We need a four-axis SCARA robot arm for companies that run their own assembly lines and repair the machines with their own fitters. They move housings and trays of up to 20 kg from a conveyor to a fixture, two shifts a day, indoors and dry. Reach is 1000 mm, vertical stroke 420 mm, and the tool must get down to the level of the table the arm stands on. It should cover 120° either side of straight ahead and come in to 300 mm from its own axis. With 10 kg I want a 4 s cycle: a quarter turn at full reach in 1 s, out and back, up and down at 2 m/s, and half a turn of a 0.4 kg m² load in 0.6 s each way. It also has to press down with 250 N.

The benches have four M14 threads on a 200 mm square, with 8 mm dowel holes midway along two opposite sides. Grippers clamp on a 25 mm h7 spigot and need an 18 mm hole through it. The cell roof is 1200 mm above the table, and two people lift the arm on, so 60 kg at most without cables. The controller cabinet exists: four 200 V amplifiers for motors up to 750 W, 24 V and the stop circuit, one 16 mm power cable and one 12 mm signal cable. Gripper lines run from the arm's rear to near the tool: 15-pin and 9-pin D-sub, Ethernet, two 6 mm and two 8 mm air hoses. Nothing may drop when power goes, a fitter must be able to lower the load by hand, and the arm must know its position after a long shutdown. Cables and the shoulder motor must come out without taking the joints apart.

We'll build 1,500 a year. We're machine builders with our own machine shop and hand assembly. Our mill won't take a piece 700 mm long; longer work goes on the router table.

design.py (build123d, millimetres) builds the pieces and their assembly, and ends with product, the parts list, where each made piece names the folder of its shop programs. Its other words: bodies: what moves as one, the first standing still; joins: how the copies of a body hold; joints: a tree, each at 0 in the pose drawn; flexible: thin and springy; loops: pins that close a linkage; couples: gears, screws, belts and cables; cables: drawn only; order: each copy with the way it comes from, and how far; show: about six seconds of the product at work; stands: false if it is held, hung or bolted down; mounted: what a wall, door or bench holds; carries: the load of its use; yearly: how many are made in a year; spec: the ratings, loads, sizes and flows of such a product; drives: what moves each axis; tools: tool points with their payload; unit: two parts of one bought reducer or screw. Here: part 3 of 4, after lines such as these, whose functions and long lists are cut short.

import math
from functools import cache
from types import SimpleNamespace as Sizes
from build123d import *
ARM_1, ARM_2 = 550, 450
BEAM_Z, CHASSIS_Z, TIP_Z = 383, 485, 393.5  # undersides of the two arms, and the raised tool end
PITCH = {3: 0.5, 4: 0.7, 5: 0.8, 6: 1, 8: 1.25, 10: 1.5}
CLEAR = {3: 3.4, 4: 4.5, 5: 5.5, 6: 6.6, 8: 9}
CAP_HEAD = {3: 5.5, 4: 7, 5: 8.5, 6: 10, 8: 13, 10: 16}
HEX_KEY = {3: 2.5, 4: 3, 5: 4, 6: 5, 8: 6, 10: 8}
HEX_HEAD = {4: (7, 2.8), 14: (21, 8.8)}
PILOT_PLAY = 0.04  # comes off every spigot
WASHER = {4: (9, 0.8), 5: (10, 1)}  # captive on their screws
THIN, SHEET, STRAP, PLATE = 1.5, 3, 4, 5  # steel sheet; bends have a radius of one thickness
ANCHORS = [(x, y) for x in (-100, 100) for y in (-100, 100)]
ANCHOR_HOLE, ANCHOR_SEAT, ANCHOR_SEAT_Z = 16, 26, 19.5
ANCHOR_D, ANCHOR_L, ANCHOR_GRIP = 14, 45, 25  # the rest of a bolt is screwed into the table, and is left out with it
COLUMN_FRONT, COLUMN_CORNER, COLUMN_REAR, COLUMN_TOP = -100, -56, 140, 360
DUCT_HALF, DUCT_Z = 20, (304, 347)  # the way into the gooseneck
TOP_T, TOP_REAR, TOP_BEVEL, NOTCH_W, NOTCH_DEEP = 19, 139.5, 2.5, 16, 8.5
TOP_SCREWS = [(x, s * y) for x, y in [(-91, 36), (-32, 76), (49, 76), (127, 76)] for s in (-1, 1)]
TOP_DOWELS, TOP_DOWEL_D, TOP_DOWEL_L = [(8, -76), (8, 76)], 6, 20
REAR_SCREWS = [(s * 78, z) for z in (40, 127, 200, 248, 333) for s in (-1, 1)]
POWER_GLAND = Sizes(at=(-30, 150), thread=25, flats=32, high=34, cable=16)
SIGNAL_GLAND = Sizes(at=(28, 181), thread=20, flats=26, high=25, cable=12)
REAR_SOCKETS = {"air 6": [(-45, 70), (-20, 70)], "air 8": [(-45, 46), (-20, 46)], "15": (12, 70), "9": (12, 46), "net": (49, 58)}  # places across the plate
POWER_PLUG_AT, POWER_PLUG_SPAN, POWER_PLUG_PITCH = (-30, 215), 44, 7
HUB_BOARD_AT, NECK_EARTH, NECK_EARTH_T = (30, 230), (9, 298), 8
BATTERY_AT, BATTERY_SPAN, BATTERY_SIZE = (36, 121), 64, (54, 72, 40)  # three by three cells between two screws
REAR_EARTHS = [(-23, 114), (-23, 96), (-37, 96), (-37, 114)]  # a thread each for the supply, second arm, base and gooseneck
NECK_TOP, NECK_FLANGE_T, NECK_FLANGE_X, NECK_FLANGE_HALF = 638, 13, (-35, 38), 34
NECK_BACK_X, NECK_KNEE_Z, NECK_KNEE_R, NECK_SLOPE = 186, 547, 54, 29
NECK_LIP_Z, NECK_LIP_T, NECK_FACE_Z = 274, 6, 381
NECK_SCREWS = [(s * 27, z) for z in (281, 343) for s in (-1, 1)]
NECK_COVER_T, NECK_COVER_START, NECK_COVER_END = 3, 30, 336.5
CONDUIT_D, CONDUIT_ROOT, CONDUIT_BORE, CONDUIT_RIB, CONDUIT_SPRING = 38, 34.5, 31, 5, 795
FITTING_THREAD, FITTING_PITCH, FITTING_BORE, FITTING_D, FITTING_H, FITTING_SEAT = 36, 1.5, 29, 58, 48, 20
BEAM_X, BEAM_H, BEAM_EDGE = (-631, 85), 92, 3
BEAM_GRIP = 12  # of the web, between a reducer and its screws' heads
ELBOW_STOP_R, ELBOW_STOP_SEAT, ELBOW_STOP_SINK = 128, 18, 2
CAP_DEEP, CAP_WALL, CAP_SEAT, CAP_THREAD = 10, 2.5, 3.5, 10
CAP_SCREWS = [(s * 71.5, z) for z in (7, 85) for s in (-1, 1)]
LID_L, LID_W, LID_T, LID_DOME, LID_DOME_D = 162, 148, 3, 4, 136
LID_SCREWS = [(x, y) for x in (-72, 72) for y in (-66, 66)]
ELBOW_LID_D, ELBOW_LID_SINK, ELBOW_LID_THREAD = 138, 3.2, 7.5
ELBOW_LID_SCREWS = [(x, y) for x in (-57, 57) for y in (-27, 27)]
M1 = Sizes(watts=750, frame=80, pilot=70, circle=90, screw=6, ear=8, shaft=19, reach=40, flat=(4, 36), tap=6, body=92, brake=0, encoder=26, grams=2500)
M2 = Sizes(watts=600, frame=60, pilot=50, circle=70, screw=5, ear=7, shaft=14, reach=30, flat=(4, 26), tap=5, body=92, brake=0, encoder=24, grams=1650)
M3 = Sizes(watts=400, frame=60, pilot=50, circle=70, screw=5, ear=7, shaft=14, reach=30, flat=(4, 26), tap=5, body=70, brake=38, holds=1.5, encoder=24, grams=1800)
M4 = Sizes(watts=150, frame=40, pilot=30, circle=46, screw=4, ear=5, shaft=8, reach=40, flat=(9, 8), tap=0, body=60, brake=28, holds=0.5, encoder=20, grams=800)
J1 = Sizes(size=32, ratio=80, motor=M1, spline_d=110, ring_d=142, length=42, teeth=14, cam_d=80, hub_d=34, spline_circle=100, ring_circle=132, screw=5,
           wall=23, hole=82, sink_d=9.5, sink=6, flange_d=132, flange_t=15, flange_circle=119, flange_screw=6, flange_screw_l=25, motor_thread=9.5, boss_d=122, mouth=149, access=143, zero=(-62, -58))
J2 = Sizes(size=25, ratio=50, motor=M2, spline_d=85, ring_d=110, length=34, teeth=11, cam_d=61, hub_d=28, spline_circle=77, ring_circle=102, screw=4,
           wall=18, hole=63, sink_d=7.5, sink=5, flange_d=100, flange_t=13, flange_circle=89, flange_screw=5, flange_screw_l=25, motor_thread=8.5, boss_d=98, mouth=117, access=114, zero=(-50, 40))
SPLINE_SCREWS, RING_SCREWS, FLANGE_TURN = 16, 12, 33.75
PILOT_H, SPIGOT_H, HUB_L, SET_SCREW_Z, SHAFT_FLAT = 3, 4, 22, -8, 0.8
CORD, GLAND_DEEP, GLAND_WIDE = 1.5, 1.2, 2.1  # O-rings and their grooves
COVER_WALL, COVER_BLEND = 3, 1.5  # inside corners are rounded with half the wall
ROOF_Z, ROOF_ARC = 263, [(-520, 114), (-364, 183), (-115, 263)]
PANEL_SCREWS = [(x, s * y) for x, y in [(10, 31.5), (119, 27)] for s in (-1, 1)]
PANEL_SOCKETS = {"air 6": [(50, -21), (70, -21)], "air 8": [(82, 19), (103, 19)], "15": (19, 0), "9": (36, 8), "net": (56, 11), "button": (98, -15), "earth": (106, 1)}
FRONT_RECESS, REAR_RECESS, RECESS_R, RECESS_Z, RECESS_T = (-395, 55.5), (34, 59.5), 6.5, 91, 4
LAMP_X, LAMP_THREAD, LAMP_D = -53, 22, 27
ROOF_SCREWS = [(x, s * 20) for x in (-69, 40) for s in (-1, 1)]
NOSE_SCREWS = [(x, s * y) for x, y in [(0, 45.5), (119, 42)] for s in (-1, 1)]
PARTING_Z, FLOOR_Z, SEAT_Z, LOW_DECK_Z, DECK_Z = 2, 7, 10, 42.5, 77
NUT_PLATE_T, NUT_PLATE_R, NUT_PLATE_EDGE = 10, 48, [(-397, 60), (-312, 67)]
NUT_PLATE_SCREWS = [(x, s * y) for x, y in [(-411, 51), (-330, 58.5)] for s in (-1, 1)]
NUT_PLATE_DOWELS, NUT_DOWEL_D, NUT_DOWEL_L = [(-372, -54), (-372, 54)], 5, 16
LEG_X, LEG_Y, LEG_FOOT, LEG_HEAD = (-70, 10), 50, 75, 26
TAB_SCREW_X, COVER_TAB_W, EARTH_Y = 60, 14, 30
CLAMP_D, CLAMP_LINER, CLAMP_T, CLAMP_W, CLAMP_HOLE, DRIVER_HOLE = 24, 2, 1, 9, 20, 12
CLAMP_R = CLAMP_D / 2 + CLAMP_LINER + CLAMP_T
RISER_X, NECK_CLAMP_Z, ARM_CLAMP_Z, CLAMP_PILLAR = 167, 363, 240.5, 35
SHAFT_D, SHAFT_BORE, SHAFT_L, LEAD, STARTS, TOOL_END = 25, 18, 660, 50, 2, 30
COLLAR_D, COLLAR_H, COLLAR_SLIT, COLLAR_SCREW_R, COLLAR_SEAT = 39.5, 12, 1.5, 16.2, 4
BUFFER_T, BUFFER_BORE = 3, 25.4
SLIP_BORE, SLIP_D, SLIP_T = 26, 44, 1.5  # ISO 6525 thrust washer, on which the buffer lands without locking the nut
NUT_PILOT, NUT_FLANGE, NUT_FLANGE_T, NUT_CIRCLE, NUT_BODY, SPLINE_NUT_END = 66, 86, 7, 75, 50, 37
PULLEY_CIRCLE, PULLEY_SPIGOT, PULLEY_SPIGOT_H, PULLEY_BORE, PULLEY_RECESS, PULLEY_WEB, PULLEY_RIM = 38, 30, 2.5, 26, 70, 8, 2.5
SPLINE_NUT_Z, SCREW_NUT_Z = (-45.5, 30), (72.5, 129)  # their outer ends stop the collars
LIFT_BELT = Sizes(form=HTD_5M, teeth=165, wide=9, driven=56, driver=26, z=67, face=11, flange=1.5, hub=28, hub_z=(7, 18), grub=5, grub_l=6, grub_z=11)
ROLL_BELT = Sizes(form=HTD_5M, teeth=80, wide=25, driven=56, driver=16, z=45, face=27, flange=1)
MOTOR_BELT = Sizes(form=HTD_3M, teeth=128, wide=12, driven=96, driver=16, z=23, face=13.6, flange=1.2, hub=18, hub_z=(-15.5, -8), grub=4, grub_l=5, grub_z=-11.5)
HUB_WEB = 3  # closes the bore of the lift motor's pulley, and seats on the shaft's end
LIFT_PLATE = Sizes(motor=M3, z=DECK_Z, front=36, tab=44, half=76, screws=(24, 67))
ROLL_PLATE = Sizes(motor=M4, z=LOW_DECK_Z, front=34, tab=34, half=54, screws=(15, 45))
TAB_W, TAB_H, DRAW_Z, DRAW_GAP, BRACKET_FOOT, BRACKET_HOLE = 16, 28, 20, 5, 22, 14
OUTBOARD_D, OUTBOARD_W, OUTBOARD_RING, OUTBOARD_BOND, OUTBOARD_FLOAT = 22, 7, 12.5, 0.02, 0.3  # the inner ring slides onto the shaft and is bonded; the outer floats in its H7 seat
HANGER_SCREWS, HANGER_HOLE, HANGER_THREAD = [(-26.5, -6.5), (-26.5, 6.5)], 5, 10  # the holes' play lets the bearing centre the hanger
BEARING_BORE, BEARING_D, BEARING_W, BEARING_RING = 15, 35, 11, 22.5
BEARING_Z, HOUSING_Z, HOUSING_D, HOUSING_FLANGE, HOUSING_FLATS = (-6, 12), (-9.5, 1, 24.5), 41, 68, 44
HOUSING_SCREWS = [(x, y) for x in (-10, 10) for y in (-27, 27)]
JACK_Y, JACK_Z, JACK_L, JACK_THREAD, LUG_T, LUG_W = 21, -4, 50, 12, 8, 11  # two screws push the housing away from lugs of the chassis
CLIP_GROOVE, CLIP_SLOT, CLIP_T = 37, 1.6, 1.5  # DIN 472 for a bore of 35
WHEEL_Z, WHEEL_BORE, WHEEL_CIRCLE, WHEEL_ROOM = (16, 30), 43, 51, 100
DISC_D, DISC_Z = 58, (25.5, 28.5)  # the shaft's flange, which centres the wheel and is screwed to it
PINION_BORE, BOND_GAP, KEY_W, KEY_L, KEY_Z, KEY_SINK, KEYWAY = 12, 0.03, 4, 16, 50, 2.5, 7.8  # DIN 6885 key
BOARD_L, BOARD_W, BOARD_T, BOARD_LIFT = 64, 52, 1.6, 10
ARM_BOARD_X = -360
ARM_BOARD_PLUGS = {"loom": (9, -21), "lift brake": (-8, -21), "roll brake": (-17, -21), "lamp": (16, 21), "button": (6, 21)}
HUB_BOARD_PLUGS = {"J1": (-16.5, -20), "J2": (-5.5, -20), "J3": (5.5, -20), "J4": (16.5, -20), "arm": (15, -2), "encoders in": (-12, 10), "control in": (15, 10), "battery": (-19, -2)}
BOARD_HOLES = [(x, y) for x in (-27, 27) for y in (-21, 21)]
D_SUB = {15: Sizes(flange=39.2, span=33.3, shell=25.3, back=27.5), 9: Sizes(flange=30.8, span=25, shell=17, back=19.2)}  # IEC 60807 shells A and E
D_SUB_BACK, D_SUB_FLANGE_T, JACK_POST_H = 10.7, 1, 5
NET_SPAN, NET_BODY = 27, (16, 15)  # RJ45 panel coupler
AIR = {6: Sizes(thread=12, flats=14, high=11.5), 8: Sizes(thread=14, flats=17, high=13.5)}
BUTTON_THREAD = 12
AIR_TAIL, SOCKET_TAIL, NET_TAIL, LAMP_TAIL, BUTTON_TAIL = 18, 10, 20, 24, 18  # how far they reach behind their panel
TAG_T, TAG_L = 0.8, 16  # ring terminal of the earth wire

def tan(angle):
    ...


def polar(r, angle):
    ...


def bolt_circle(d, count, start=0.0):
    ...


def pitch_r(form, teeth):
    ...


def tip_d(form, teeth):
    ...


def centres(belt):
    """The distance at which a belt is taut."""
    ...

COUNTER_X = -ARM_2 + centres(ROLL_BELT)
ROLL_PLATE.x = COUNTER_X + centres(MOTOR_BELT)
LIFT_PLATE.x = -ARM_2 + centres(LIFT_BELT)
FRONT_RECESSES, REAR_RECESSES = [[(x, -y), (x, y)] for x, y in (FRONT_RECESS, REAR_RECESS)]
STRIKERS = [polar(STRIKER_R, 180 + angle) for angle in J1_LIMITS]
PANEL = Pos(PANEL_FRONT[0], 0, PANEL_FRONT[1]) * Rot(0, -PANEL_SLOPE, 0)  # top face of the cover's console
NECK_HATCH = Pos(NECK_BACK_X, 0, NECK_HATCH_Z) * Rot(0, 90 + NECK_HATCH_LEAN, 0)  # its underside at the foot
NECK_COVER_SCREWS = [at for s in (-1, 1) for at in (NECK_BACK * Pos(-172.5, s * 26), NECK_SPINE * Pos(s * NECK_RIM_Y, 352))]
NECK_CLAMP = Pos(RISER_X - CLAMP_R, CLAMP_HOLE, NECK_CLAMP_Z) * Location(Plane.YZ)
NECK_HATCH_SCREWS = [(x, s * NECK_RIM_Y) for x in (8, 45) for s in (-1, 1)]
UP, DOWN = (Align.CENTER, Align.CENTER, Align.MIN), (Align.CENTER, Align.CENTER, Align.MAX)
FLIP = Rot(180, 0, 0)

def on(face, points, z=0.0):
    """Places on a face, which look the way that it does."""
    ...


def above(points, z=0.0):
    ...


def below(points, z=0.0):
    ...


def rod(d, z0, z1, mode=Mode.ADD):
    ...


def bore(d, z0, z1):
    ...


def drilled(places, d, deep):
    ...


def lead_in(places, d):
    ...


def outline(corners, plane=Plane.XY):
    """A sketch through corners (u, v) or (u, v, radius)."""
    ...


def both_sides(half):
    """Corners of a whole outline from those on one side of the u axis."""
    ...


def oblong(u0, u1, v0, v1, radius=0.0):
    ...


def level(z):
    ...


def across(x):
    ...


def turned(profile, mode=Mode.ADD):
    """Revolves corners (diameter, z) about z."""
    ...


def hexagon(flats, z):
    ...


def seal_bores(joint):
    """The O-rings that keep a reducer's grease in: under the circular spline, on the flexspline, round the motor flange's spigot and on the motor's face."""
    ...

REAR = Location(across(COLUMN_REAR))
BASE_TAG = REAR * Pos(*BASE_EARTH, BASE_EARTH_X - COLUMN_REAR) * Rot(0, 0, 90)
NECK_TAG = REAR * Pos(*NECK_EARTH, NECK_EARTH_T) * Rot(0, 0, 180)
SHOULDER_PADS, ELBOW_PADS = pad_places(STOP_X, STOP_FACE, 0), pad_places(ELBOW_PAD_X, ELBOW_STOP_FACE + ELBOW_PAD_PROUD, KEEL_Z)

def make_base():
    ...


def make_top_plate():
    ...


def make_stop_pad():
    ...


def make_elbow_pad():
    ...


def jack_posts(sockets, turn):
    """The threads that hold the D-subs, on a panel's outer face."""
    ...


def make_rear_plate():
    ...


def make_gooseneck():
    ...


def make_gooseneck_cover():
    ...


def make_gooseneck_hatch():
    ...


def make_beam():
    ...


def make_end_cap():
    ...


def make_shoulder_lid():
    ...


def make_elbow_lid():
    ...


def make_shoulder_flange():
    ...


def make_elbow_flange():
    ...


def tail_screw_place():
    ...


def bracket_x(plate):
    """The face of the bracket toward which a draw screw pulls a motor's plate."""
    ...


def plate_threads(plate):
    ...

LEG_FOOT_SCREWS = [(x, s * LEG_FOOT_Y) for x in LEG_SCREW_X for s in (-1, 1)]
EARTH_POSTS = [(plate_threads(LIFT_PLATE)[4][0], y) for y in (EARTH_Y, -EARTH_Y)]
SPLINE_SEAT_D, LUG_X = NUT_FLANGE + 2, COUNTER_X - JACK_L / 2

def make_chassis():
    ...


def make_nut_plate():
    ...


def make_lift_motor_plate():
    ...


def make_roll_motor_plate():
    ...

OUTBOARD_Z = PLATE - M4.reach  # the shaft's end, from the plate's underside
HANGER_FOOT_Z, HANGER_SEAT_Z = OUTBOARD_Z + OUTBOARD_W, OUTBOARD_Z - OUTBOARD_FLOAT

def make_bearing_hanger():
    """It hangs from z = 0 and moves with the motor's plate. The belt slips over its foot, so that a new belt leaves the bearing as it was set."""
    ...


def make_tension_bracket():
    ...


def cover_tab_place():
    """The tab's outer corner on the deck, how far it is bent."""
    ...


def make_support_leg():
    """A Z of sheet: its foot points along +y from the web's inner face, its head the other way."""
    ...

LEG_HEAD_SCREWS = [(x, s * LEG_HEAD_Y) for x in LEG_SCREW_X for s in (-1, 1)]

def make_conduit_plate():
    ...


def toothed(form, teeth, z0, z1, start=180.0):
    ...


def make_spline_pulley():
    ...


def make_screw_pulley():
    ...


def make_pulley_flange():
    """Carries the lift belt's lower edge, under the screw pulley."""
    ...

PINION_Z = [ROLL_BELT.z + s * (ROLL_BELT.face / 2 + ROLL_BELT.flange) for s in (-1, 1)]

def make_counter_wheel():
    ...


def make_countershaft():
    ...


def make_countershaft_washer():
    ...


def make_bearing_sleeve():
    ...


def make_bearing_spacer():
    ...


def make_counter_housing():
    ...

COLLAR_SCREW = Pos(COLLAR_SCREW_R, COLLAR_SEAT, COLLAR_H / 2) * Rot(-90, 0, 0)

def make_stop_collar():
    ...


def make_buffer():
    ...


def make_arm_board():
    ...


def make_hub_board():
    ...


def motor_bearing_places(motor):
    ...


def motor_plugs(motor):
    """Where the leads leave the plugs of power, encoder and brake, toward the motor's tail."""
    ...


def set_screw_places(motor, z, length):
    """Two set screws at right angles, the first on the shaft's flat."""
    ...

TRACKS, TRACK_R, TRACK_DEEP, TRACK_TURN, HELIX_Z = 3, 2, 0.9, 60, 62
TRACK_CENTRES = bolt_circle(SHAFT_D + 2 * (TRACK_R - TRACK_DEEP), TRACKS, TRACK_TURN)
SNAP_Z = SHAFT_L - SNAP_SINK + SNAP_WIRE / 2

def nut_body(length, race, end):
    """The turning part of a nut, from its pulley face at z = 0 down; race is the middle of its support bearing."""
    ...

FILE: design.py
def make_spline_nut():
    length, ball = SPLINE_NUT_Z[1] - SPLINE_NUT_Z[0], 2 * TRACK_R - 0.1
    with BuildPart() as row:  # of balls; the nut's bore guides the shaft before its tracks meet them
        turned([(0, -12), (ball, -12, 1.5), (ball, 12 - length, 1.5), (0, 12 - length)])
    with BuildPart() as nut:
        nut_body(length, SEAT_Z - SPLINE_NUT_Z[1], SPLINE_NUT_END)
        with Locations(*TRACK_CENTRES):
            add(row.part, rotation=(0, 0, 90))
    return nut.part


def make_screw_nut():
    with BuildPart() as nut:
        nut_body(SCREW_NUT_Z[1] - SCREW_NUT_Z[0], SCREW_NUT_Z[0] - DECK_Z - NUT_PLATE_T, SLIP_D)
    return nut.part


def make_nut_ring(under):
    """The fixed ring of a nut's support bearing, 25 long, with its flange on z = 0."""
    d, inner = NUT_PILOT - PILOT_PLAY, NUT_BODY + 0.14
    with BuildPart() as ring:
        turned([(inner, -under), (d - 1, -under), (d, 0.5 - under), (d, 25 - under), (inner, 25 - under), (inner, 4), (inner + 8, 0), (inner, -4)])
        turned([(d - 2, 0), (NUT_FLANGE, 0), (NUT_FLANGE, NUT_FLANGE_T), (d - 2, NUT_FLANGE_T)])
        drilled(below(bolt_circle(NUT_CIRCLE, 6)), CLEAR[5], NUT_FLANGE_T)
    return ring.part


# Belts and motor pulleys


def make_belt(belt):
    """The driven pulley is at the origin and the driver along +x; a tooth lies at the driven pulley's far side."""
    form, span = belt.form, centres(belt)
    r1, r2 = pitch_r(form, belt.driven), pitch_r(form, belt.driver)
    lean = math.degrees(math.asin((r1 - r2) / span))
    wrap, run = math.radians(90 + lean) * r1, polar(span, lean)[0]

    def loop(out):
        (ax, ay), (bx, by) = polar(r1 + out, 90 - lean), polar(r2 + out, 90 - lean)
        with BuildSketch() as sketch:
            with BuildLine():
                ThreePointArc((ax, ay), (-r1 - out, 0), (ax, -ay))
                Line((ax, -ay), (span + bx, -by))
                ThreePointArc((span + bx, -by), (span + r2 + out, 0), (span + bx, by))
                Line((span + bx, by), (ax, ay))
            make_face()
        return sketch.sketch

    def point(s, deep):
        """A place so far along the pitch line, and so deep under the land."""
        s, out = math.remainder(s, belt.teeth * form.pitch), -form.land - deep
        if abs(s) > wrap + run:
            at = Vector(span, 0) + Vector(*polar(r2 + out, 90 - lean - math.degrees((abs(s) - wrap - run) / r2)))
        else:
            at = Vector(*polar(r1 + out, 180 - math.degrees(min(abs(s), wrap) / r1))) + Vector(*polar(max(abs(s) - wrap, 0), -lean))
        return Vector(at.X, math.copysign(at.Y, s))

    crown, blend = form.tooth / 2, form.root * (1 - math.sqrt(0.5))
    flank = [(crown, form.root), (crown + blend, blend), (crown + form.root, 0)]
    tooth = [*[(-s, deep) for s, deep in flank[::-1]], (0, form.high), *flank]
    points = [[point(k * form.pitch + s, deep) for s, deep in tooth] for k in range(belt.teeth)]
    edges = [edge for p, following in zip(points, [*points[1:], points[0]])
             for edge in (*[Edge.make_three_point_arc(*p[k : k + 3]) for k in (0, 2, 4)], Edge.make_line(p[-1], following[0]))]
    with BuildPart() as part:
        extrude(Pos(0, 0, -belt.wide / 2) * Face(loop(form.back).wire(), [Wire(edges)]), belt.wide, dir=(0, 0, 1))
    return part.part


def driver_turn(belt):
    """How far a belt's driver is turned for its grooves to meet the teeth."""
    return 180 / belt.driver * (belt.teeth % 2)


def flanged_pulley(belt):
    """A belt's driver, with the middle of its teeth at z = 0. Gives the height of its ends."""
    half = belt.face / 2
    toothed(belt.form, belt.driver, -half, half, driver_turn(belt))
    for s in (-1, 1):
        rod(tip_d(belt.form, belt.driver) + 2 * PULLEY_RIM, s * half, s * (half + belt.flange))
    return half + belt.flange


def shaft_end(plate, belt):
    """How far a motor's shaft reaches past the middle of its belt."""
    return belt.z - plate.z - PLATE + plate.motor.reach


def make_motor_pulley(plate, belt):
    motor, seat = plate.motor, shaft_end(plate, belt)
    with BuildPart() as pulley:
        mouth = min(-flanged_pulley(belt), belt.hub_z[0])
        rod(belt.hub, *belt.hub_z)
        bore(motor.shaft, mouth, seat)
        if motor.tap:
            bore(CLEAR[motor.tap], seat, seat + HUB_WEB)
        lead_in(below([(0, 0)], mouth), motor.shaft)
        drilled(set_screw_places(motor, belt.grub_z, belt.grub_l + 4), belt.grub, belt.grub_l + 6)
    return pulley.part


def make_pinion():
    with BuildPart() as pinion:
        end = flanged_pulley(ROLL_BELT)
        bore(PINION_BORE, -end, end)
        lead_in(below([(0, 0)], -end), PINION_BORE)
        extrude(outline(oblong(0, KEYWAY, -KEY_W / 2, KEY_W / 2)), end, both=True, mode=Mode.SUBTRACT)
    return pinion.part


# Panel parts: the panel's outer face is z = 0, except on the Ethernet socket, whose flange lies against its inner face.


def make_gland(gland):
    s, h = gland.flats, gland.high
    with BuildPart() as part:
        turned([(0, -10), (gland.thread, -10), (gland.thread, 0), (s - 3, 0), (s - 3, 0.3 * h), (s, 0.3 * h), (s, h, 0.2 * s), (0, h)])
        extrude(hexagon(s, 0), 0.2 * h)
        extrude(hexagon(s + 0.2, 0.3 * h), 0.42 * h)
        bore(gland.cable + 0.4, -10, h)
    return part.part


@cache
def make_lock_nut(thread, flats, high):
    with BuildPart() as nut:
        extrude(hexagon(flats, 0), high)
        bore(thread, 0, high)
    return nut.part


@cache
def make_air_fitting(tube):
    size = AIR[tube]
    with BuildPart() as fitting:
        turned([(0, -AIR_TAIL), (tube + 3, -AIR_TAIL), (tube + 3, 3 - AIR_TAIL), (size.thread, 3 - AIR_TAIL), (size.thread, 0), (size.flats - 1, 0), (size.flats - 1, size.high - 3.5, 1),
                (tube + 3, size.high - 3.5), (tube + 3, size.high - 2), (tube + 6, size.high - 2), (tube + 6, size.high), (0, size.high)])
        extrude(hexagon(size.flats, 0), 3)
        bore(tube - 2, -AIR_TAIL, size.high)
        bore(tube + 0.2, -AIR_TAIL, -3)
        bore(tube + 0.2, -1, size.high)
    return fitting.part


@cache
def make_d_sub(pins):
    """Its lead comes on a plug behind the flange, no larger than the shell."""
    size = D_SUB[pins]
    shell = lambda less, z: outline([(less - size.shell / 2, 4.2 - less, 1.5), (less + 1.4 - size.shell / 2, less - 4.2, 1.5), (size.shell / 2 - 1.4 - less, less - 4.2, 1.5), (size.shell / 2 - less, 4.2 - less, 1.5)], level(z))
    with BuildPart() as socket:
        extrude(outline(oblong(-size.flange / 2, size.flange / 2, -6.25, 6.25, 1)), D_SUB_FLANGE_T)
        extrude(outline(oblong(-size.back / 2, size.back / 2, -D_SUB_BACK / 2, D_SUB_BACK / 2, 2.5)), -4.5)
        extrude(shell(0, -SOCKET_TAIL), SOCKET_TAIL + D_SUB_FLANGE_T + 5.8)
        extrude(shell(0.6, D_SUB_FLANGE_T), 6, mode=Mode.SUBTRACT)
        with Locations(*[((k - (pins - 1) / 2) * 1.385, 1.42 * (-1) ** k, D_SUB_FLANGE_T) for k in range(pins)]):
            Cylinder(0.5, 4.5, align=UP)
        with GridLocations(size.span, 0, 2, 1):
            bore(3.1, 0, D_SUB_FLANGE_T)
    return socket.part


@cache
def make_net_socket():
    with BuildPart() as socket:
        extrude(outline(oblong(-NET_SPAN / 2 - 3.5, NET_SPAN / 2 + 3.5, -4.5, 4.5, 3)), -5)
        extrude(outline(oblong(-NET_BODY[0] / 2, NET_BODY[0] / 2, -NET_BODY[1] / 2, NET_BODY[1] / 2, 1), level(-NET_TAIL)), NET_TAIL + 3.5)
        extrude(outline(both_sides([(-3, 5.9), (4, 5.9), (4, 3), (6, 3)]), Plane(Pos(0, 0, -11) * Rot(0, 0, 90))), 15, mode=Mode.SUBTRACT)
        with GridLocations(NET_SPAN, 0, 2, 1):
            bore(3, -5, 0)
    return socket.part


def make_power_connector():
    """A panel-mounted socket with a slim plug for each motor, standing on z = 0."""
    with BuildPart() as block:
        extrude(outline(oblong(-POWER_PLUG_SPAN / 2 - 5, POWER_PLUG_SPAN / 2 + 5, -6, 6, 3)), 6)
        extrude(outline(oblong(-17, 17, -2, 18, 1)), 18)
        extrude(outline(oblong(-15, 15, -18, -2), level(2)), 30)
        with Locations((0, 9, 18)), GridLocations(POWER_PLUG_PITCH, 0, 4, 1):
            Box(POWER_PLUG_PITCH - 0.4, 17, 16, align=UP)
        with GridLocations(POWER_PLUG_SPAN, 0, 2, 1):
            bore(3, 0, 6)
    return block.part


def make_release_battery():
    """It stands on z = 0, against the inside of the rear plate."""
    wide, long, high = BATTERY_SIZE
    with BuildPart() as pack:
        extrude(outline(oblong(-wide / 2, wide / 2, -long / 2, long / 2, 2)), high)
        drilled(below(bolt_circle(BATTERY_SPAN, 2, 90)), 3, 6)
    return pack.part


def make_lamp():
    with BuildPart() as lamp:
        turned([(0, -LAMP_TAIL), (18, -LAMP_TAIL), (18, -14), (LAMP_THREAD, -14), (LAMP_THREAD, 0), (LAMP_D, 0), (LAMP_D, 13, 0.8), (0, 13)])
    return lamp.part


def make_lamp_lens():
    with BuildPart() as lens:
        turned([(0, 13), (LAMP_D - 2, 13), (LAMP_D - 2, 25.5, 11.5), (0, 25.5)])
    return lens.part


def make_button():
    with BuildPart() as button:
        turned([(0, -BUTTON_TAIL), (10, -BUTTON_TAIL), (10, -12), (BUTTON_THREAD, -12), (BUTTON_THREAD, 0), (14, 0), (14, 1.5, 0.8), (9, 1.5), (9, 3.5, 0.8), (0, 3.5)])
    return button.part


@cache
def make_earth_tag():
    with BuildPart() as tag:
        rod(9.5, 0, TAG_T)
        extrude(outline(oblong(0, 10, -2.2, 2.2)), TAG_T)
        with Locations(Pos(TAG_L - 4, 0, 2.3) * Rot(0, 90, 0)):
            Cylinder(2.2, 8)
        bore(5.3, 0, TAG_T)
    return tag.part


def make_loom_clamp():
    """A P-clip: its foot lies on z = 0 with the screw's hole at the origin, and the loom runs along y."""
    with BuildPart() as clamp:
        with BuildSketch(Plane.XZ):
            add(outline(oblong(-CLAMP_HOLE, CLAMP_W / 2, 0, 2 * CLAMP_T)))
            with Locations((-CLAMP_HOLE, CLAMP_R)):
                Circle(CLAMP_R)
                Circle(CLAMP_R - CLAMP_T, mode=Mode.SUBTRACT)
        extrude(amount=CLAMP_W / 2, both=True)
        bore(CLEAR[4], 0, 2 * CLAMP_T)
    return clamp.part


# Fasteners and bearings


def shank(d, length):
    turned([(0, 0), (d, 0), (d, 0.12 * d - length), (0.76 * d, -length), (0, -length)])


@cache
def make_washer_screw(standard, d, length):
    """A screw with a captive washer, whose underside is z = 0."""
    with BuildPart() as screw:
        rod(WASHER[d][0], 0, WASHER[d][1])
        with Locations((0, 0, WASHER[d][1])):
            add(make_screw(standard, d, length))
    return screw.part


@cache
def make_screw(standard, d, length):
    with BuildPart() as screw:
        shank(d, length)
        if standard == "ISO4762":
            turned([(0, 0), (CAP_HEAD[d], 0), (CAP_HEAD[d], 0.9 * d), (CAP_HEAD[d] - 0.2 * d, d), (0, d)])
            extrude(hexagon(HEX_KEY[d], 0.45 * d), d, mode=Mode.SUBTRACT)
        elif standard == "ISO7380":
            turned([(0, 0), (1.9 * d, 0), (1.9 * d, 0.1 * d), (1.5 * d, 0.42 * d, 0.5 * d), (0.8 * d, 0.55 * d), (0, 0.55 * d)])
            extrude(hexagon(d / 2 + 0.5, 0.2 * d), d, mode=Mode.SUBTRACT)
        elif standard == "ISO4026":
            extrude(hexagon(d / 2, -0.45 * d), d, mode=Mode.SUBTRACT)
        else:  # ISO4017
            extrude(hexagon(HEX_HEAD[d][0], 0), HEX_HEAD[d][1])
    return screw.part


@cache
def make_ring(inside, outside, high):
    """Washers, liners, and the outer rings of ball bearings."""
    with BuildPart() as ring:
        rod(outside, 0, high)
        bore(inside, 0, high)
    return ring.part


def make_inner_ring(inside, outside, high):
    with BuildPart() as ring:
        add(make_ring(inside, outside, high))
        lead_in([Pos(0, 0, high), FLIP], inside)
    return ring.part


def make_outboard_outer_ring():
    with BuildPart() as ring:
        add(make_ring(OUTBOARD_RING + 0.4, OUTBOARD_D, OUTBOARD_W))
        drilled([Pos(0, 0, OUTBOARD_W), FLIP], OUTBOARD_D - 3, 0.3)  # shields
    return ring.part


@cache
def make_dowel(d, length):
    with BuildPart() as pin:
        turned([(0, 0), (d - 1.2, 0), (d, 0.6), (d, length - 0.6), (d - 1.2, length), (0, length)])
    return pin.part


@cache
def make_standoff(d, high, stud):
    with BuildPart() as standoff:
        extrude(hexagon(CAP_HEAD[d], 0), high)
        if stud:
            shank(d, stud)
        bore(d, 1 if stud else 0, high)
    return standoff.part


def make_key():
    with BuildPart() as key:
        with BuildSketch():
            SlotOverall(KEY_L, KEY_W)
        extrude(amount=KEY_W)
    return key.part


def make_circlip():
    with BuildPart() as clip:
        with BuildSketch():
            Circle(CLIP_GROOVE / 2)
            with Locations((0.5, 0)):
                Circle(CLIP_GROOVE / 2 - 2.9, mode=Mode.SUBTRACT)
            with Locations((14.6, 4.6), (14.6, -4.6)):
                Circle(2.2)
                Circle(1, mode=Mode.SUBTRACT)
            with Locations((CLIP_GROOVE / 2, 0)):
                Rectangle(12, 5.4, mode=Mode.SUBTRACT)
        extrude(amount=CLIP_T)
    return clip.part


# Where each copy stands

BEAM, ARM, QUILL = Pos(0, 0, BEAM_Z), Pos(-ARM_1, 0, CHASSIS_Z), Pos(-ARM_1 - ARM_2, 0, TIP_Z)
NOSE, COUNTER, HANGER = ARM * Pos(-ARM_2, 0), ARM * Pos(COUNTER_X, 0), ARM * Pos(ROLL_PLATE.x, 0, ROLL_PLATE.z)
ROOF, USER_PANEL = ARM * Pos(0, 0, ROOF_Z - COVER_WALL), ARM * PANEL * Pos(0, 0, -COVER_WALL - SHEET)
ARM_BOARD, HUB_BOARD = ARM * Pos(ARM_BOARD_X, 0, DECK_Z + NUT_PLATE_T + BOARD_LIFT), REAR * Pos(*HUB_BOARD_AT, -BOARD_LIFT) * FLIP
POWER_PLUG = REAR * Pos(*POWER_PLUG_AT) * Rot(0, 180, 0)
TAGS = {"rear": [at * FLIP * Rot(0, 0, turn) for at, turn in zip(on(REAR, REAR_EARTHS), (0, 0, 180, 180))], "panel": [USER_PANEL * Pos(*PANEL_SOCKETS["earth"]) * FLIP], "base": [BASE_TAG],
        "chassis": [at * Rot(0, 0, turn) for at, turn in zip(on(ARM, EARTH_POSTS, DECK_Z), (0, 55))], "neck": [NECK_TAG]}
SPLINE_FACE, SCREW_FACE = NOSE * Pos(0, 0, SPLINE_NUT_Z[1]), NOSE * Pos(0, 0, SCREW_NUT_Z[0]) * FLIP
COLLARS = [QUILL * Pos(0, 0, z) * Rot(0, 0, 90) for z in (TOOL_END, SHAFT_L - COLLAR_H)]
ARM_CLAMP = ARM * Pos(-CLAMP_HOLE, LEG_Y - CLAMP_PILLAR, ARM_CLAMP_Z) * Rot(90, 0, 180)
END_CAPS = [BEAM * Pos(x, 0) * Rot(0, 0, turn) * Location(Plane.YZ) for x, turn in zip(BEAM_X, (180, 0))]
ELBOW_LID = BEAM * Pos(-ARM_1, 0, ELBOW_LID_SINK) * FLIP
PANELS = [(REAR, REAR_SOCKETS, 0), (USER_PANEL, PANEL_SOCKETS, 90)]
J1.seat, J2.seat = BEAM, ARM * Pos(0, 0, PARTING_Z - J2.wall) * FLIP
M1.place, M2.place = [joint.seat * Pos(0, 0, -joint.wall - joint.flange_t) for joint in (J1, J2)]
M3.place, M4.place = [ARM * Pos(plate.x, 0, plate.z + PLATE) * FLIP for plate in (LIFT_PLATE, ROLL_PLATE)]
MOTORS, REDUCERS = {"J1": M1, "J2": M2, "J3": M3, "J4": M4}, {"J1": J1, "J2": J2}
BELT_MOTORS = {"J3": (LIFT_PLATE, LIFT_BELT), "J4": (ROLL_PLATE, MOTOR_BELT)}


def on_tags(*points):
    return [tag * Pos(0, 0, TAG_T) for point in points for tag in TAGS[point]]


def sockets(name, z=SHEET):
    return [face * Pos(*spots[name], z) * Rot(0, 0, turn) for face, spots, turn in PANELS]


AT = {
    "Base": [Pos()],
    "Anchor washer": above(ANCHORS, ANCHOR_SEAT_Z),
    "Top plate dowel": above(TOP_DOWELS, COLUMN_TOP - TOP_DOWEL_L / 2),
    "Top plate": [Pos(0, 0, COLUMN_TOP)],
    "Stop pad": [Pos(0, 0, COLUMN_TOP) * at for at in SHOULDER_PADS],
    "Elbow pad": [ARM * at for at in ELBOW_PADS],
    "Rear plate": [REAR],
    "Power connector": [POWER_PLUG],
    "Hub board standoff": on(HUB_BOARD, BOARD_HOLES, -BOARD_LIFT),
    "Hub board": [HUB_BOARD],
    "Release battery": [REAR * Pos(*BATTERY_AT) * FLIP],
    "Earth tag": [tag for stack in TAGS.values() for tag in stack],
    "Socket 15": sockets("15"),
    "Socket 9": sockets("9"),
    "Jack post": [face * at * Pos(0, 0, D_SUB_FLANGE_T) for face, spots, turn in PANELS for at in jack_posts(spots, turn)],
    "Ethernet socket": sockets("net", 0),
    "Gooseneck": [Pos()],
    "Gooseneck cover": [Pos()],
    "Gooseneck hatch": [NECK_HATCH],
    "Conduit fitting": [Pos(0, 0, NECK_TOP), ROOF],
    "Conduit swivel": [Pos(0, 0, NECK_TOP), ROOF],
    "Conduit lock nut": [ROOF * Pos(0, 0, -PLATE) * FLIP],
    "Conduit": [Pos()],
    "Loom clamp": [NECK_CLAMP, ARM_CLAMP],
    "Loom clamp liner": [at * Pos(-CLAMP_HOLE, CLAMP_W / 2, CLAMP_R) * Rot(90, 0, 0) for at in (NECK_CLAMP, ARM_CLAMP)],
    "Clamp standoff": [ARM_CLAMP * FLIP],
    "Beam": [BEAM],
    "End cap": END_CAPS,
    "Shoulder lid": [BEAM * Pos(0, 0, BEAM_H)],
    "Elbow lid": [ELBOW_LID],
    "Chassis": [ARM],
    "Quill": [QUILL],
    "Stop collar": COLLARS,
    "Buffer": [COLLARS[1] * Pos(0, 0, -BUFFER_T)],
    "Snap ring": [QUILL * Pos(0, 0, SNAP_Z)],
    "Thrust washer": [NOSE * Pos(0, 0, SCREW_NUT_Z[1])],
    "Spline nut": [SPLINE_FACE],
    "Spline nut ring": [NOSE * Pos(0, 0, SEAT_Z)],
    "Spline pulley": [SPLINE_FACE],
    "Screw nut": [SCREW_FACE],
    "Screw nut ring": [NOSE * Pos(0, 0, DECK_Z + NUT_PLATE_T)],
    "Screw pulley": [SCREW_FACE],
    "Pulley flange": [SCREW_FACE * Pos(0, 0, LIFT_BELT.face)],
    "Nut plate": [NOSE * Pos(0, 0, DECK_Z)],
    "Nut plate dowel": on(ARM, NUT_PLATE_DOWELS, DECK_Z - NUT_DOWEL_L / 2),
    "Counter housing": [COUNTER * Pos(0, 0, HOUSING_Z[0])],
    "Counter bearing outer ring": [COUNTER * Pos(0, 0, z) for z in BEARING_Z],
    "Counter bearing inner ring": [COUNTER * Pos(0, 0, z) for z in BEARING_Z],
    "Bearing sleeve": [COUNTER * Pos(0, 0, BEARING_Z[0] + BEARING_W)],
    "Bearing spacer": [COUNTER * Pos(0, 0, BEARING_Z[0] + BEARING_W)],
    "Circlip": [COUNTER * Pos(0, 0, BEARING_Z[0]) * FLIP],
    "Countershaft": [COUNTER],
    "Key": [COUNTER * Pos(PINION_BORE / 2 - KEY_SINK, 0, KEY_Z) * Rot(0, 90, 0)],
    "Counter wheel": [COUNTER],
    "Pinion": [COUNTER * Pos(0, 0, ROLL_BELT.z)],
    "Countershaft washer": [COUNTER * Pos(0, 0, BEARING_Z[0]) * FLIP, COUNTER * Pos(0, 0, PINION_Z[1])],
    "Lift belt": [NOSE * Pos(0, 0, LIFT_BELT.z)],
    "Roll belt": [NOSE * Pos(0, 0, ROLL_BELT.z)],
    "Roll motor belt": [COUNTER * Pos(0, 0, MOTOR_BELT.z)],
    "Bearing hanger": [HANGER],
    "Outboard bearing outer ring": [HANGER * Pos(0, 0, OUTBOARD_Z)],
    "Outboard bearing inner ring": [HANGER * Pos(0, 0, OUTBOARD_Z)],
    "Pulley shim": [HANGER * Pos(0, 0, HANGER_FOOT_Z)],
    "Tension bracket": [ARM * Pos(bracket_x(plate), 0, plate.z) for plate in (LIFT_PLATE, ROLL_PLATE)],
    "Arm board standoff": on(ARM_BOARD, BOARD_HOLES, -BOARD_LIFT),
    "Arm board": [ARM_BOARD],
    "Support leg": [ARM * Pos(sum(LEG_X) / 2, s * LEG_Y, DECK_Z) * Rot(0, 0, 90 - 90 * s) for s in (-1, 1)],
    "Conduit plate": [ROOF * Pos(0, 0, -PLATE)],
    "Lamp": [ROOF * Pos(LAMP_X, 0)],
    "Lamp lens": [ROOF * Pos(LAMP_X, 0)],
    "Lamp nut": [ROOF * Pos(LAMP_X, 0, -PLATE) * FLIP],
    "Cover standoff": on(ARM, REAR_RECESSES, DECK_Z),
    "Cover tab": [ARM * Pos(cover_tab_place()[0], 0, DECK_Z) * Rot(0, 0, 180)],
    "Arm cover": [ARM],
    "User panel": [USER_PANEL],
    "Release button": [USER_PANEL * Pos(*PANEL_SOCKETS["button"], SHEET)],
    "Button nut": [USER_PANEL * Pos(*PANEL_SOCKETS["button"]) * FLIP],
    "Nose cover": [NOSE],
}
AT["Anchor spring washer"] = [at * Pos(0, 0, 2.5) for at in AT["Anchor washer"]]
AT["Anchor bolt"] = above(ANCHORS, ANCHOR_GRIP)

# Cap screws are class 12.9. Every screw of the drives, stops and brackets goes in with medium threadlocker.
# The J2 spline screws bear on the casting, and are tightened to 2.5 N m: 160 MPa under their heads, and friction for 330 N m.
CAP, BUTTON, GRUB, HEX = "ISO4762", "ISO7380", "ISO4026", "ISO4017"
SCREWS = {  # standard, size, length, places
    "Top plate screw": (CAP, 8, 25, above(TOP_SCREWS, COLUMN_TOP + TOP_T - NOTCH_DEEP)),
    "Rear plate screw": (CAP, 4, 10, on(REAR, REAR_SCREWS, SHEET)),
    "Power connector screw": (BUTTON, 3, 8, on(REAR * Pos(*POWER_PLUG_AT), bolt_circle(POWER_PLUG_SPAN, 2), SHEET)),
    "Ethernet socket screw": (BUTTON, 3, 8, [at for socket in sockets("net") for at in on(socket, bolt_circle(NET_SPAN, 2))]),
    "Hub standoff screw": (BUTTON, 3, 8, on(REAR * Pos(*HUB_BOARD_AT), BOARD_HOLES, SHEET)),
    "Hub board screw": (BUTTON, 3, 6, on(HUB_BOARD, BOARD_HOLES, BOARD_T)),
    "Battery screw": (BUTTON, 3, 8, on(REAR * Pos(*BATTERY_AT), bolt_circle(BATTERY_SPAN, 2, 90), SHEET)),
    "Main earth screw": (BUTTON, 5, 6, on_tags("rear", "panel")),
    "Earth screw": (BUTTON, 5, 10, on_tags("base", "chassis")),
    "Gooseneck earth screw": (BUTTON, 5, 10, on_tags("neck")),
    "Gooseneck screw": (CAP, 6, 14, on(REAR, NECK_SCREWS, NECK_LIP_T)),
    "Gooseneck cover screw": (CAP, 4, 10, [at * Pos(0, 0, NECK_COVER_T) for at in NECK_COVER_SCREWS]),
    "Hatch screw": (CAP, 4, 8, on(NECK_HATCH, NECK_HATCH_SCREWS, THIN)),
    "Shoulder stop bolt": (CAP, 10, 16, below(STRIKERS[:1], BEAM_Z)),
    "Elbow stop bolt": (CAP, 10, 16, on(BEAM, [(ELBOW_STOP_R - ARM_1, 0)], BEAM_H - ELBOW_STOP_SINK)),
    "End cap screw": (BUTTON, 4, 10, [at for cap in END_CAPS for at in on(cap, CAP_SCREWS, CAP_SEAT)]),
    "Shoulder lid screw": (CAP, 4, 10, on(BEAM, LID_SCREWS, BEAM_H + LID_T)),
    "Elbow lid screw": (BUTTON, 3, 6, on(ELBOW_LID, ELBOW_LID_SCREWS, THIN)),
    "Spline ring screw": (CAP, 5, 16, on(NOSE, bolt_circle(NUT_CIRCLE, 6), SEAT_Z + NUT_FLANGE_T)),
    "Screw ring screw": (CAP, 5, 16, on(NOSE, bolt_circle(NUT_CIRCLE, 6), DECK_Z + NUT_PLATE_T + NUT_FLANGE_T)),
    "Spline pulley screw": (CAP, 4, 16, on(SPLINE_FACE, bolt_circle(PULLEY_CIRCLE, 6), PULLEY_WEB)),
    "Screw pulley screw": (CAP, 4, 20, on(SCREW_FACE, bolt_circle(PULLEY_CIRCLE, 6), LIFT_BELT.face + THIN)),

    "Nut plate screw": (CAP, 6, 20, on(ARM, NUT_PLATE_SCREWS, DECK_Z + NUT_PLATE_T)),
    "Counter housing screw": (BUTTON, 4, 20, [COUNTER * at for at in below(HOUSING_SCREWS, HOUSING_Z[0])]),
    "Jack screw": (CAP, 4, JACK_L, on(ARM * Location(across(LUG_X + JACK_L)), [(-JACK_Y, JACK_Z), (JACK_Y, JACK_Z)])),
    "Counter wheel screw": (BUTTON, 4, 12, on(COUNTER, bolt_circle(WHEEL_CIRCLE, 6), DISC_Z[1])),
    "Countershaft screw": (BUTTON, 5, 12, [at * Pos(0, 0, SHEET) for at in AT["Countershaft washer"]]),
    "Hanger screw": (CAP, 4, 14, on(HANGER, HANGER_SCREWS, PLATE)),
    "Arm board screw": (BUTTON, 3, 6, on(ARM_BOARD, BOARD_HOLES, BOARD_T)),
    "Leg foot screw": (CAP, 5, 12, on(ARM, LEG_FOOT_SCREWS, DECK_Z + SHEET)),
    "Leg head screw": (BUTTON, 4, 8, [ROOF * at for at in below(LEG_HEAD_SCREWS, -PLATE - SHEET)]),
    "Loom clamp screw": (BUTTON, 4, 8, [at * Pos(0, 0, 2 * CLAMP_T) for at in AT["Loom clamp"]]),
    "Clamp standoff screw": (BUTTON, 4, 10, [ARM_CLAMP * FLIP * Pos(0, 0, CLAMP_PILLAR + SHEET)]),
    "Cover tab screw": (CAP, 5, 12, on(ARM, [(TAB_SCREW_X, 0)], DECK_Z + STRAP)),
    "Cover screw": (BUTTON, 4, 10, on(ARM, [*FRONT_RECESSES, *REAR_RECESSES], RECESS_Z)),
    "Roof screw": (BUTTON, 4, 8, on(ARM, ROOF_SCREWS, ROOF_Z)),
    "Tail screw": (BUTTON, 4, 8, [ARM * tail_screw_place()]),
    "User panel screw": (BUTTON, 3, 6, on(ARM * PANEL, PANEL_SCREWS)),
    "Nose cover screw": (BUTTON, 3, 8, [NOSE * at for at in below(NOSE_SCREWS, -3)]),
    "Collar screw": (CAP, 3, 10, [at * COLLAR_SCREW for at in COLLARS]),
}
CAPTIVE_WASHERS = {**dict.fromkeys(("Counter housing screw", "Leg head screw", "J3 plate screw", "J4 plate screw", "Hanger screw", "Gooseneck cover screw", "Shoulder lid screw"), "plain"),
                   **dict.fromkeys(("Main earth screw", "Earth screw", "Gooseneck earth screw"), "toothed lock")}
BRIGHT_SCREWS = ("Rear plate screw", "Battery screw", "Power connector screw", "Ethernet socket screw", "Hub standoff screw", "Hatch screw", "Cover screw", "Roof screw", "Tail screw", "User panel screw", "Nose cover screw")

for kind, gland in (("Power", POWER_GLAND), ("Signal", SIGNAL_GLAND)):
    AT[f"{kind} gland"], AT[f"{kind} gland nut"] = [REAR * Pos(*gland.at, SHEET)], [REAR * Pos(*gland.at) * FLIP]
for tube in AIR:
    AT[f"Air fitting {tube}"] = [at * Rot(0, 0, turn) for face, spots, turn in PANELS for at in on(face, spots[f"air {tube}"], SHEET)]
    AT[f"Air fitting nut {tube}"] = [at * Rot(0, 0, turn) * FLIP for face, spots, turn in PANELS for at in on(face, spots[f"air {tube}"])]
for axis, motor in MOTORS.items():
    for part in ("motor stator", "motor rotor", "encoder", *(("brake", "brake disc") if motor.brake else ())):
        AT[f"{axis} {part}"] = [motor.place]
    AT[f"{axis} motor bearing"] = [motor.place * at for at in motor_bearing_places(motor)]
for axis, joint in REDUCERS.items():
    motor, back = joint.motor, joint.seat * Pos(0, 0, -joint.wall)
    for part in ("circular spline", "output ring", "flexspline", "wave generator"):
        AT[f"{axis} {part}"] = [joint.seat]
    AT[f"{axis} motor flange"] = [motor.place]
    for part, z in (("spline", 0), ("output", joint.length - GLAND_DEEP), ("flange", -joint.wall), ("motor", -joint.wall - joint.flange_t)):
        AT[f"{axis} {part} seal"] = [joint.seat * Pos(0, 0, z + GLAND_DEEP / 2)]
    SCREWS[f"{axis} spline screw"] = (CAP, joint.screw, 5 * joint.screw, [back * at for at in below(bolt_circle(joint.spline_circle, SPLINE_SCREWS), joint.sink)])
    SCREWS[f"{axis} output screw"] = (CAP, joint.screw, 25, on(joint.seat, bolt_circle(joint.ring_circle, RING_SCREWS, 15), joint.length + BEAM_GRIP))
    SCREWS[f"{axis} flange screw"] = (CAP, joint.flange_screw, joint.flange_screw_l, [motor.place * at for at in below(bolt_circle(joint.flange_circle, 4, FLANGE_TURN))])
    SCREWS[f"{axis} motor screw"] = (CAP, motor.screw, 2 * motor.ear, [motor.place * at for at in below(bolt_circle(motor.circle, 4, 45), -motor.ear)])
    SCREWS[f"{axis} set screw"] = (GRUB, 5, 6, [joint.seat * at for at in set_screw_places(motor, SET_SCREW_Z, 6)])
    SCREWS[f"{axis} hub screw"] = (CAP, motor.tap, 20, [joint.seat * Pos(0, 0, joint.teeth - 2)])
for axis, (plate, belt) in BELT_MOTORS.items():
    motor, pulley, bracket = plate.motor, ARM * Pos(plate.x, 0, belt.z) * FLIP, ARM * Pos(bracket_x(plate), 0, plate.z)
    AT[f"{axis} motor plate"], AT[f"{axis} motor pulley"] = [ARM * Pos(plate.x, 0, plate.z)], [pulley]
    SCREWS[f"{axis} motor screw"] = (CAP, motor.screw, motor.ear + PLATE, [motor.place * at for at in below(bolt_circle(motor.circle, 4, 45), -motor.ear)])
    SCREWS[f"{axis} set screw"] = (GRUB, belt.grub, belt.grub_l, [pulley * at for at in set_screw_places(motor, belt.grub_z, belt.grub_l)])
    if motor.tap:
        SCREWS[f"{axis} hub screw"] = (BUTTON, motor.tap, 2 * motor.tap + 2, [pulley * Pos(0, 0, shaft_end(plate, belt) + HUB_WEB)])
    SCREWS[f"{axis} plate screw"] = (CAP, 5, 16, on(ARM, plate_threads(plate)[:4], plate.z + PLATE))
    SCREWS[f"{axis} bracket screw"] = (CAP, 5, 12, [bracket * Pos(BRACKET_HOLE, 0, STRAP)])
    SCREWS[f"{axis} draw screw"] = (HEX, 4, 16, [bracket * Pos(STRAP, 0, DRAW_Z) * Rot(0, 90, 0)])
AT.update({name: screw[3] for name, screw in SCREWS.items()})


def placed(name, piece):
    return [at * piece for at in AT[name]]


def screws(name):
    return placed(name, (make_washer_screw if name in CAPTIVE_WASHERS else make_screw)(*SCREWS[name][:3]))


# The product


def copies(*names):
    """All copies of these pieces; a name with a number is one copy."""
    return [copy for name in names for copy in ([f"{name}-{k + 1}" for k in range(len(AT[name]))] if name in AT else [name])]


def put(*names, way=1, travel=40):
    """Steps that bring copies in along their own z axes (way = -1: from the other side), or from a direction."""
    steps = {}
    for copy in copies(*names):
        name, _, number = copy.rpartition("-")
        toward = way if isinstance(way, tuple) else tuple(round(way * v, 5) + 0.0 for v in Plane(AT[name][int(number) - 1]).z_dir)
        steps.setdefault(toward, []).append(copy)
    return [{"put": group, "from": toward, "travel": travel} for toward, group in steps.items()]


def aside(name, first, steps, way, travel):
    """A group that is built on the bench, and the step that brings it in."""
    return [{"group": name, "steps": [{"put": copies(*first)}, *steps]}, {"put": [f"@{name}"], "from": way, "travel": travel}]


def motor_parts(axis, turning=None):
    parts = {"motor stator": False, "motor bearing": False, "brake": False, "encoder": False, "motor rotor": True, "brake disc": True}
    return [f"{axis} {part}" for part, turns in parts.items() if f"{axis} {part}" in AT and turning in (None, turns)]


def of(axis, *parts):
    return [f"{axis} {part}" for part in parts]


def fit_reducer(axis):
    return [*put(f"{axis} spline seal"), *put(*of(axis, "circular spline", "output ring", "flexspline")), *put(f"{axis} spline screw"), *put(f"{axis} output seal")]


def fit_geared_motor(axis, way):
    steps = [*put(f"{axis} motor seal", travel=50), *put(f"{axis} motor flange", travel=50), *put(f"{axis} motor screw", travel=130), *put(f"{axis} flange seal"),
             *put(f"{axis} wave generator"), *put(f"{axis} hub screw"), *put(f"{axis} set screw", travel=60)]
    return aside(f"{axis} motor unit", motor_parts(axis), steps, way, 120) + put(f"{axis} flange screw", travel=150)


def fit_belt_motor(axis, bracket, shaft_steps):
    """The motor's pulley is hooked into the slack belt; the draw screw then tensions it, and the plate's screws hold it."""
    steps = [*put(f"{axis} motor plate", way=-1, travel=60), *put(f"{axis} motor screw", travel=140), *put(f"{axis} motor pulley"), *shaft_steps, *put(f"{axis} set screw", travel=80)]
    return [*aside(f"{axis} motor unit", motor_parts(axis), steps, TOP, 120),
            *put(bracket, travel=60), *put(f"{axis} bracket screw", travel=60), *put(f"{axis} draw screw", travel=20), *put(f"{axis} plate screw", travel=60)]


def panel_parts(k):
    """What the rear plate (k = 0) or the user panel (k = 1) carries for the user lines, kind by kind."""
    kinds = [*[f"Air fitting {tube}" for tube in AIR], *[f"Air fitting nut {tube}" for tube in AIR], "Socket 15", "Socket 9", "Jack post", "Ethernet socket", "Ethernet socket screw"]
    return {kind: copies(kind)[k * len(AT[kind]) // 2 : (k + 1) * len(AT[kind]) // 2] for kind in kinds}


def fit_panel(k):
    return [step for kind, group in panel_parts(k).items() for step in put(*group, way=-1 if kind == "Ethernet socket" else 1)]


def tags(point):
    return [copy for copy, at in zip(copies("Earth tag"), AT["Earth tag"]) if any(at is tag for tag in TAGS[point])]


def fit_earth(point, *fasteners):
    return [*put(*tags(point)), *put(*fasteners)]


def run(body, d, corners, frame=Pos()):
    """A cable's points along straight runs, with bends of more than three diameters' radius at the corners."""
    spots = [(frame * Pos(Vector(c))).position for c in corners]
    ways = [(b - a).normalized() for a, b in zip(spots, spots[1:])]
    points = [(spots[0], ways[0])]
    for spot, before, after in zip(spots[1:], ways, ways[1:]):
        reach = 3.3 * d * tan(before.get_angle(after) / 2)
        points += [(spot - before * reach, before), (spot + after * reach, after)]
    return [[body, list(at), list(way)] for at, way in [*points, (spots[-1], ways[-1])]]


def loom(u, y):
    """A cable's points through gooseneck and conduit: u outward from the bundle's middle, and y beside it."""
    bend, slope, half = 33, 21, ARM_1 / 2
    arcs = [("base", (RISER_X - bend, sum(DUCT_Z) / 2 + bend), bend, (0, 45, 90)), ("base", (RISER_X - bend, NECK_KNEE_Z - bend), bend, (90, 180 - slope)),
            ("base", (bend, NECK_TOP - NECK_FLANGE_T - 2), -bend, (180 - slope, 90)), ("base", (0, NECK_TOP + FITTING_SEAT), 0, (90,)),
            ("conduit", (-half, CONDUIT_SPRING), half, range(90, 256, 15)), ("second arm", (-ARM_1, ROOF.position.Z + FITTING_SEAT), 0, (270,))]
    points = []
    for body, (x, z), radius, headings in arcs:
        for heading in headings:
            (dx, dz), (wx, wz) = polar(radius + u, heading - 90), polar(1, heading)
            points.append([body, [x + dx, y, z + dz], [wx, 0, wz]])
    return points


def spot(frame, xy, z=0.0):
    return (frame * Pos(*xy, z)).position


def plug(axis, name, frame=ARM):
    return (frame.inverse() * MOTORS[axis].place * Pos(motor_plugs(MOTORS[axis])[name])).position


def hub_plug(name):
    return spot(HUB_BOARD, HUB_BOARD_PLUGS[name], BOARD_T)


def arm_plug(name):
    return spot(ARM.inverse() * ARM_BOARD, ARM_BOARD_PLUGS[name], BOARD_T)


def power_pole(k, row):
    return spot(POWER_PLUG, (POWER_PLUG_PITCH * (k - 1.5), 9 * row), 33 + row)


def over(point, z):
    return Vector(point.X, point.Y, z)


def to_arm(d, finish, u, y, start, riser, corners, fall=0):
    """A cable from a place behind the rear plate, up the loom, and on through the second arm."""
    z = sum(DUCT_Z) / 2 - u
    base = run("base", d, [*start, (riser, start[-1].Y, start[-1].Z), (riser, y, z), (COLUMN_REAR - 14, y, z)])
    arm = run("second arm", d, [(-u, y, ROOF_Z - 16), (-u, y, Vector(corners[0]).Z + fall), *corners], ARM)
    return {"d": d, "finish": finish, "through": base + loom(u, y) + arm}


def user_line(d, finish, u, y, name, k, tail, riser, lane):
    """From a socket of the rear plate to its like on the user panel, past the lift motor in a lane (y, z)."""
    rear, panel = [spots[name] if k is None else spots[name][k] for spots in (REAR_SOCKETS, PANEL_SOCKETS)]
    end, normal = spot(PANEL, panel, -COVER_WALL - SHEET - tail), Plane(PANEL).z_dir
    foot = end - normal * ((end.Z - lane[1]) / normal.Z)
    return to_arm(d, finish, u, y, [spot(REAR, rear, -tail)], riser, [(-100, *lane), (foot.X + 55, *lane), foot, end])


def lead(body, d, finish, corners, frame=Pos()):
    return {"d": d, "finish": finish, "through": run(body, d, corners, frame)}


def out_of(tag):
    """Where an earth wire leaves its tag, and its first corner."""
    return [spot(tag, (TAG_L + x, 0), 2.3) for x in (0, 10.3)]


def earth_wire(body, first, corners, last):
    return lead(body, 3, "green PVC", [*out_of(first), *corners, *out_of(last)[::-1]])


def inward(tag, x):
    return Vector(x, *tuple(out_of(tag)[1])[1:])


def loop_in_base(d, finish, start, end, x):
    return lead("base", d, finish, [start, (x, start.Y, start.Z), (x, end.Y, end.Z), end])


def shoulder_lead(d, finish, start, name, low):
    end = plug("J1", name, Pos())
    return lead("base", d, finish, [start, (end.X + 8 * d, start.Y, start.Z), (end.X + 8 * d, start.Y, low), over(end, low), end] if low else [start, over(end, start.Z), end])


def brake_lead(axis, name, y, z):
    start, end = plug(axis, "brake"), arm_plug(name)
    return lead("second arm", 3, "red PVC", [start, over(start, start.Z + 11), (start.X, y, start.Z + 11), (start.X - 60, y, z), over(end, z), end], ARM)


def battery_lead():
    end = hub_plug("battery")
    start = Vector(COLUMN_REAR - 28, end.Y, BATTERY_AT[1] + BATTERY_SIZE[1] / 2)
    return lead("base", 3, "red PVC", [start, over(start, end.Z), end])


def button_wire(finish, pin):
    end = arm_plug("button") + Vector(pin, 0)
    lugs = [spot(PANEL * Pos(3 * pin, 0), PANEL_SOCKETS["button"], -COVER_WALL - BUTTON_TAIL - z) for z in (0, 20)]
    return lead("second arm", 1.5, finish, [*lugs, over(end, 135), end], ARM)


def made(folder, material, finish):
    return {"folder": folder, "material": material, "finish": finish}


def bought(name, material, finish, grams, *threads):
    return {"bought": name, "material": material, "finish": finish, "grams": round(grams, 1), **({"threads": list(threads)} if threads else {})}


def thread(male, d, z0, z1, at=(0, 0), pitch=None):
    return {"male": male, "d": d, "pitch": pitch or PITCH[d], "from": [*at, z0], "to": [*at, z1]}


def set_screw_threads(motor, size, z, hub):
    return [{"male": False, "d": size, "pitch": PITCH[size], "from": [*polar(hub / 2, turn), z], "to": [*polar(motor.shaft / 2, turn), z]} for turn in (0, 90)]


def motor_pieces(axis, motor):
    brake = f"spring-applied 24 V brake of {motor.holds} N m" if motor.brake else "shaft seal"
    name = f"AC servo motor 200 V {motor.watts} W, 6000 rpm, {motor.frame} frame, shaft {motor.shaft} x {motor.reach}, with batteryless multi-turn absolute encoder and {brake}"
    threads = {"motor rotor": [thread(False, motor.tap, motor.reach, motor.reach - 2.5 * motor.tap)]} if motor.tap else {}
    shares = {"motor stator": ("aluminium", "black paint", 0.53 if motor.brake else 0.73), "motor rotor": ("steel", "bright steel", 0.16), "motor bearing": ("bearing steel", "bright steel", 0.03),
              "encoder": ("PBT", "dark red plastic", 0.05), "brake": ("steel", "zinc steel", 0.18), "brake disc": ("steel", "blackened steel", 0.02)}
    return {f"{axis} {part}": bought(name, material, finish, share * motor.grams, *threads.get(part, ())) for part, (material, finish, share) in shares.items() if f"{axis} {part}" in AT}


def reducer_pieces(axis, joint, grams):
    name = f"strain wave reducer, hat unit {joint.size} with crossed roller bearing, {joint.ratio} to 1"
    top = joint.length - 4
    return {
        f"{axis} circular spline": bought(name, "alloy steel", "grey steel", 0.38 * grams, *[thread(False, joint.screw, 0, 10, at) for at in bolt_circle(joint.spline_circle, SPLINE_SCREWS)]),
        f"{axis} output ring": bought(name, "bearing steel", "bright steel", 0.36 * grams, *[thread(False, joint.screw, top, top - 12, at) for at in bolt_circle(joint.ring_circle, RING_SCREWS, 15)]),
        f"{axis} flexspline": bought(name, "alloy steel", "blackened steel", 0.1 * grams),
        f"{axis} wave generator": bought(name, "alloy steel", "bright steel", 0.16 * grams, *set_screw_threads(joint.motor, 5, SET_SCREW_Z, joint.hub_d)),
        **{f"{axis} {part} seal": {"bought": f"ORING {d}x{CORD}", "material": "rubber NBR"} for part, d in seal_bores(joint).items()},
    }


def belt_piece(belt, grams):
    name = f"timing belt round-tooth {belt.form.pitch} mm, {belt.wide} wide, high-torque grade, endless, {belt.teeth * belt.form.pitch} long, {belt.teeth} teeth"
    return {**bought(name, "rubber", "black rubber", grams), "flexible": True}


def pulley_piece(belt, motor, grams):
    name = f"timing pulley HTD {belt.form.pitch}M, {belt.driver} teeth, {belt.wide} mm belt, {'stepped' if motor.tap else 'plain'} bore {motor.shaft}"
    return bought(name, "aluminium 6061", "aluminium", grams, *set_screw_threads(motor, belt.grub, belt.grub_z, belt.hub))


def screw_piece(name, standard, size, length):
    if name not in CAPTIVE_WASHERS:
        return {"bought": f"{standard} M{size}x{length}", **({"finish": "zinc steel"} if name in BRIGHT_SCREWS else {})}
    title = f"socket {'cap' if standard == CAP else 'button'} screw M{size} x {length} with captive {CAPTIVE_WASHERS[name]} washer"
    return bought(title, "steel", "zinc steel", 0.006 * size**2 * (length + 2 * size), thread(True, size, 0, WASHER[size][1] - length))


def hinge(name, parent, body, place, limit=None):
    return {"name": name, "type": "hinge", "on": parent, "moves": body, "at": list(place.position), "axis": TOP, **({"range": [-limit, limit]} if limit else {})}


TOP, UNDER, BEHIND = (0, 0, 1), (0, 0, -1), (1, 0, 0)
CAST, BAR, STEEL = "aluminium A356", "aluminium 6061-T6", "steel DC01"  # the foundry brings the castings to T6 before they are machined
PAINT, WHITE = "#dcdcdf paint", "#ececf0 plastic"
SCREW_SPLINE = "ball screw and spline set 25 x 50, two starts, 660 long, hollow, with two rotary nuts"
LOOM_CLIP = f"rubber-lined P-clip cable clamp DIN 3016, {CLAMP_D} mm, {CLAMP_W} wide, for an M4 screw"

if __name__ == "__main__":
    assembly = Compound(children=[
        *placed("Base", make_base()),  # Base
        *placed("Top plate", make_top_plate()),  # Top plate
        *placed("Stop pad", make_stop_pad()),  # Stop pad
        *placed("Elbow pad", make_elbow_pad()),  # Elbow pad
        *placed("J1 motor flange", make_shoulder_flange()),  # J1 motor flange
        *placed("Rear plate", make_rear_plate()),  # Rear plate
        *placed("Hub board", make_hub_board()),  # Hub board
        *placed("Gooseneck", make_gooseneck()),  # Gooseneck
        *placed("Gooseneck cover", make_gooseneck_cover()),  # Gooseneck cover
        *placed("Gooseneck hatch", make_gooseneck_hatch()),  # Gooseneck hatch
        *placed("Beam", make_beam()),  # Beam
        *placed("End cap", make_end_cap()),  # End cap
        *placed("Shoulder lid", make_shoulder_lid()),  # Shoulder lid
        *placed("Elbow lid", make_elbow_lid()),  # Elbow lid
        *placed("Chassis", make_chassis()),  # Chassis
        *placed("J2 motor flange", make_elbow_flange()),  # J2 motor flange
        *placed("Nut plate", make_nut_plate()),  # Nut plate
        *placed("Spline pulley", make_spline_pulley()),  # Spline pulley
        *placed("Screw pulley", make_screw_pulley()),  # Screw pulley
        *placed("Counter wheel", make_counter_wheel()),  # Counter wheel
        *placed("Countershaft", make_countershaft()),  # Countershaft
        *placed("Bearing sleeve", make_bearing_sleeve()),  # Bearing sleeve
        *placed("Bearing spacer", make_bearing_spacer()),  # Bearing spacer
        *placed("Countershaft washer", make_countershaft_washer()),  # Countershaft washer
        *placed("Pulley flange", make_pulley_flange()),  # Pulley flange
        *placed("Counter housing", make_counter_housing()),  # Counter housing
        *placed("J3 motor plate", make_lift_motor_plate()),  # J3 motor plate
        *placed("J4 motor plate", make_roll_motor_plate()),  # J4 motor plate
        *placed("Bearing hanger", make_bearing_hanger()),  # Bearing hanger
        *placed("Tension bracket", make_tension_bracket()),  # Tension bracket
        *placed("Stop collar", make_stop_collar()),  # Stop collar
        *placed("Buffer", make_buffer()),  # Buffer
        *placed("Arm board", make_arm_board()),  # Arm board
        *placed("Support leg", make_support_leg()),  # Support leg
        *placed("Conduit plate", make_conduit_plate()),  # Conduit plate
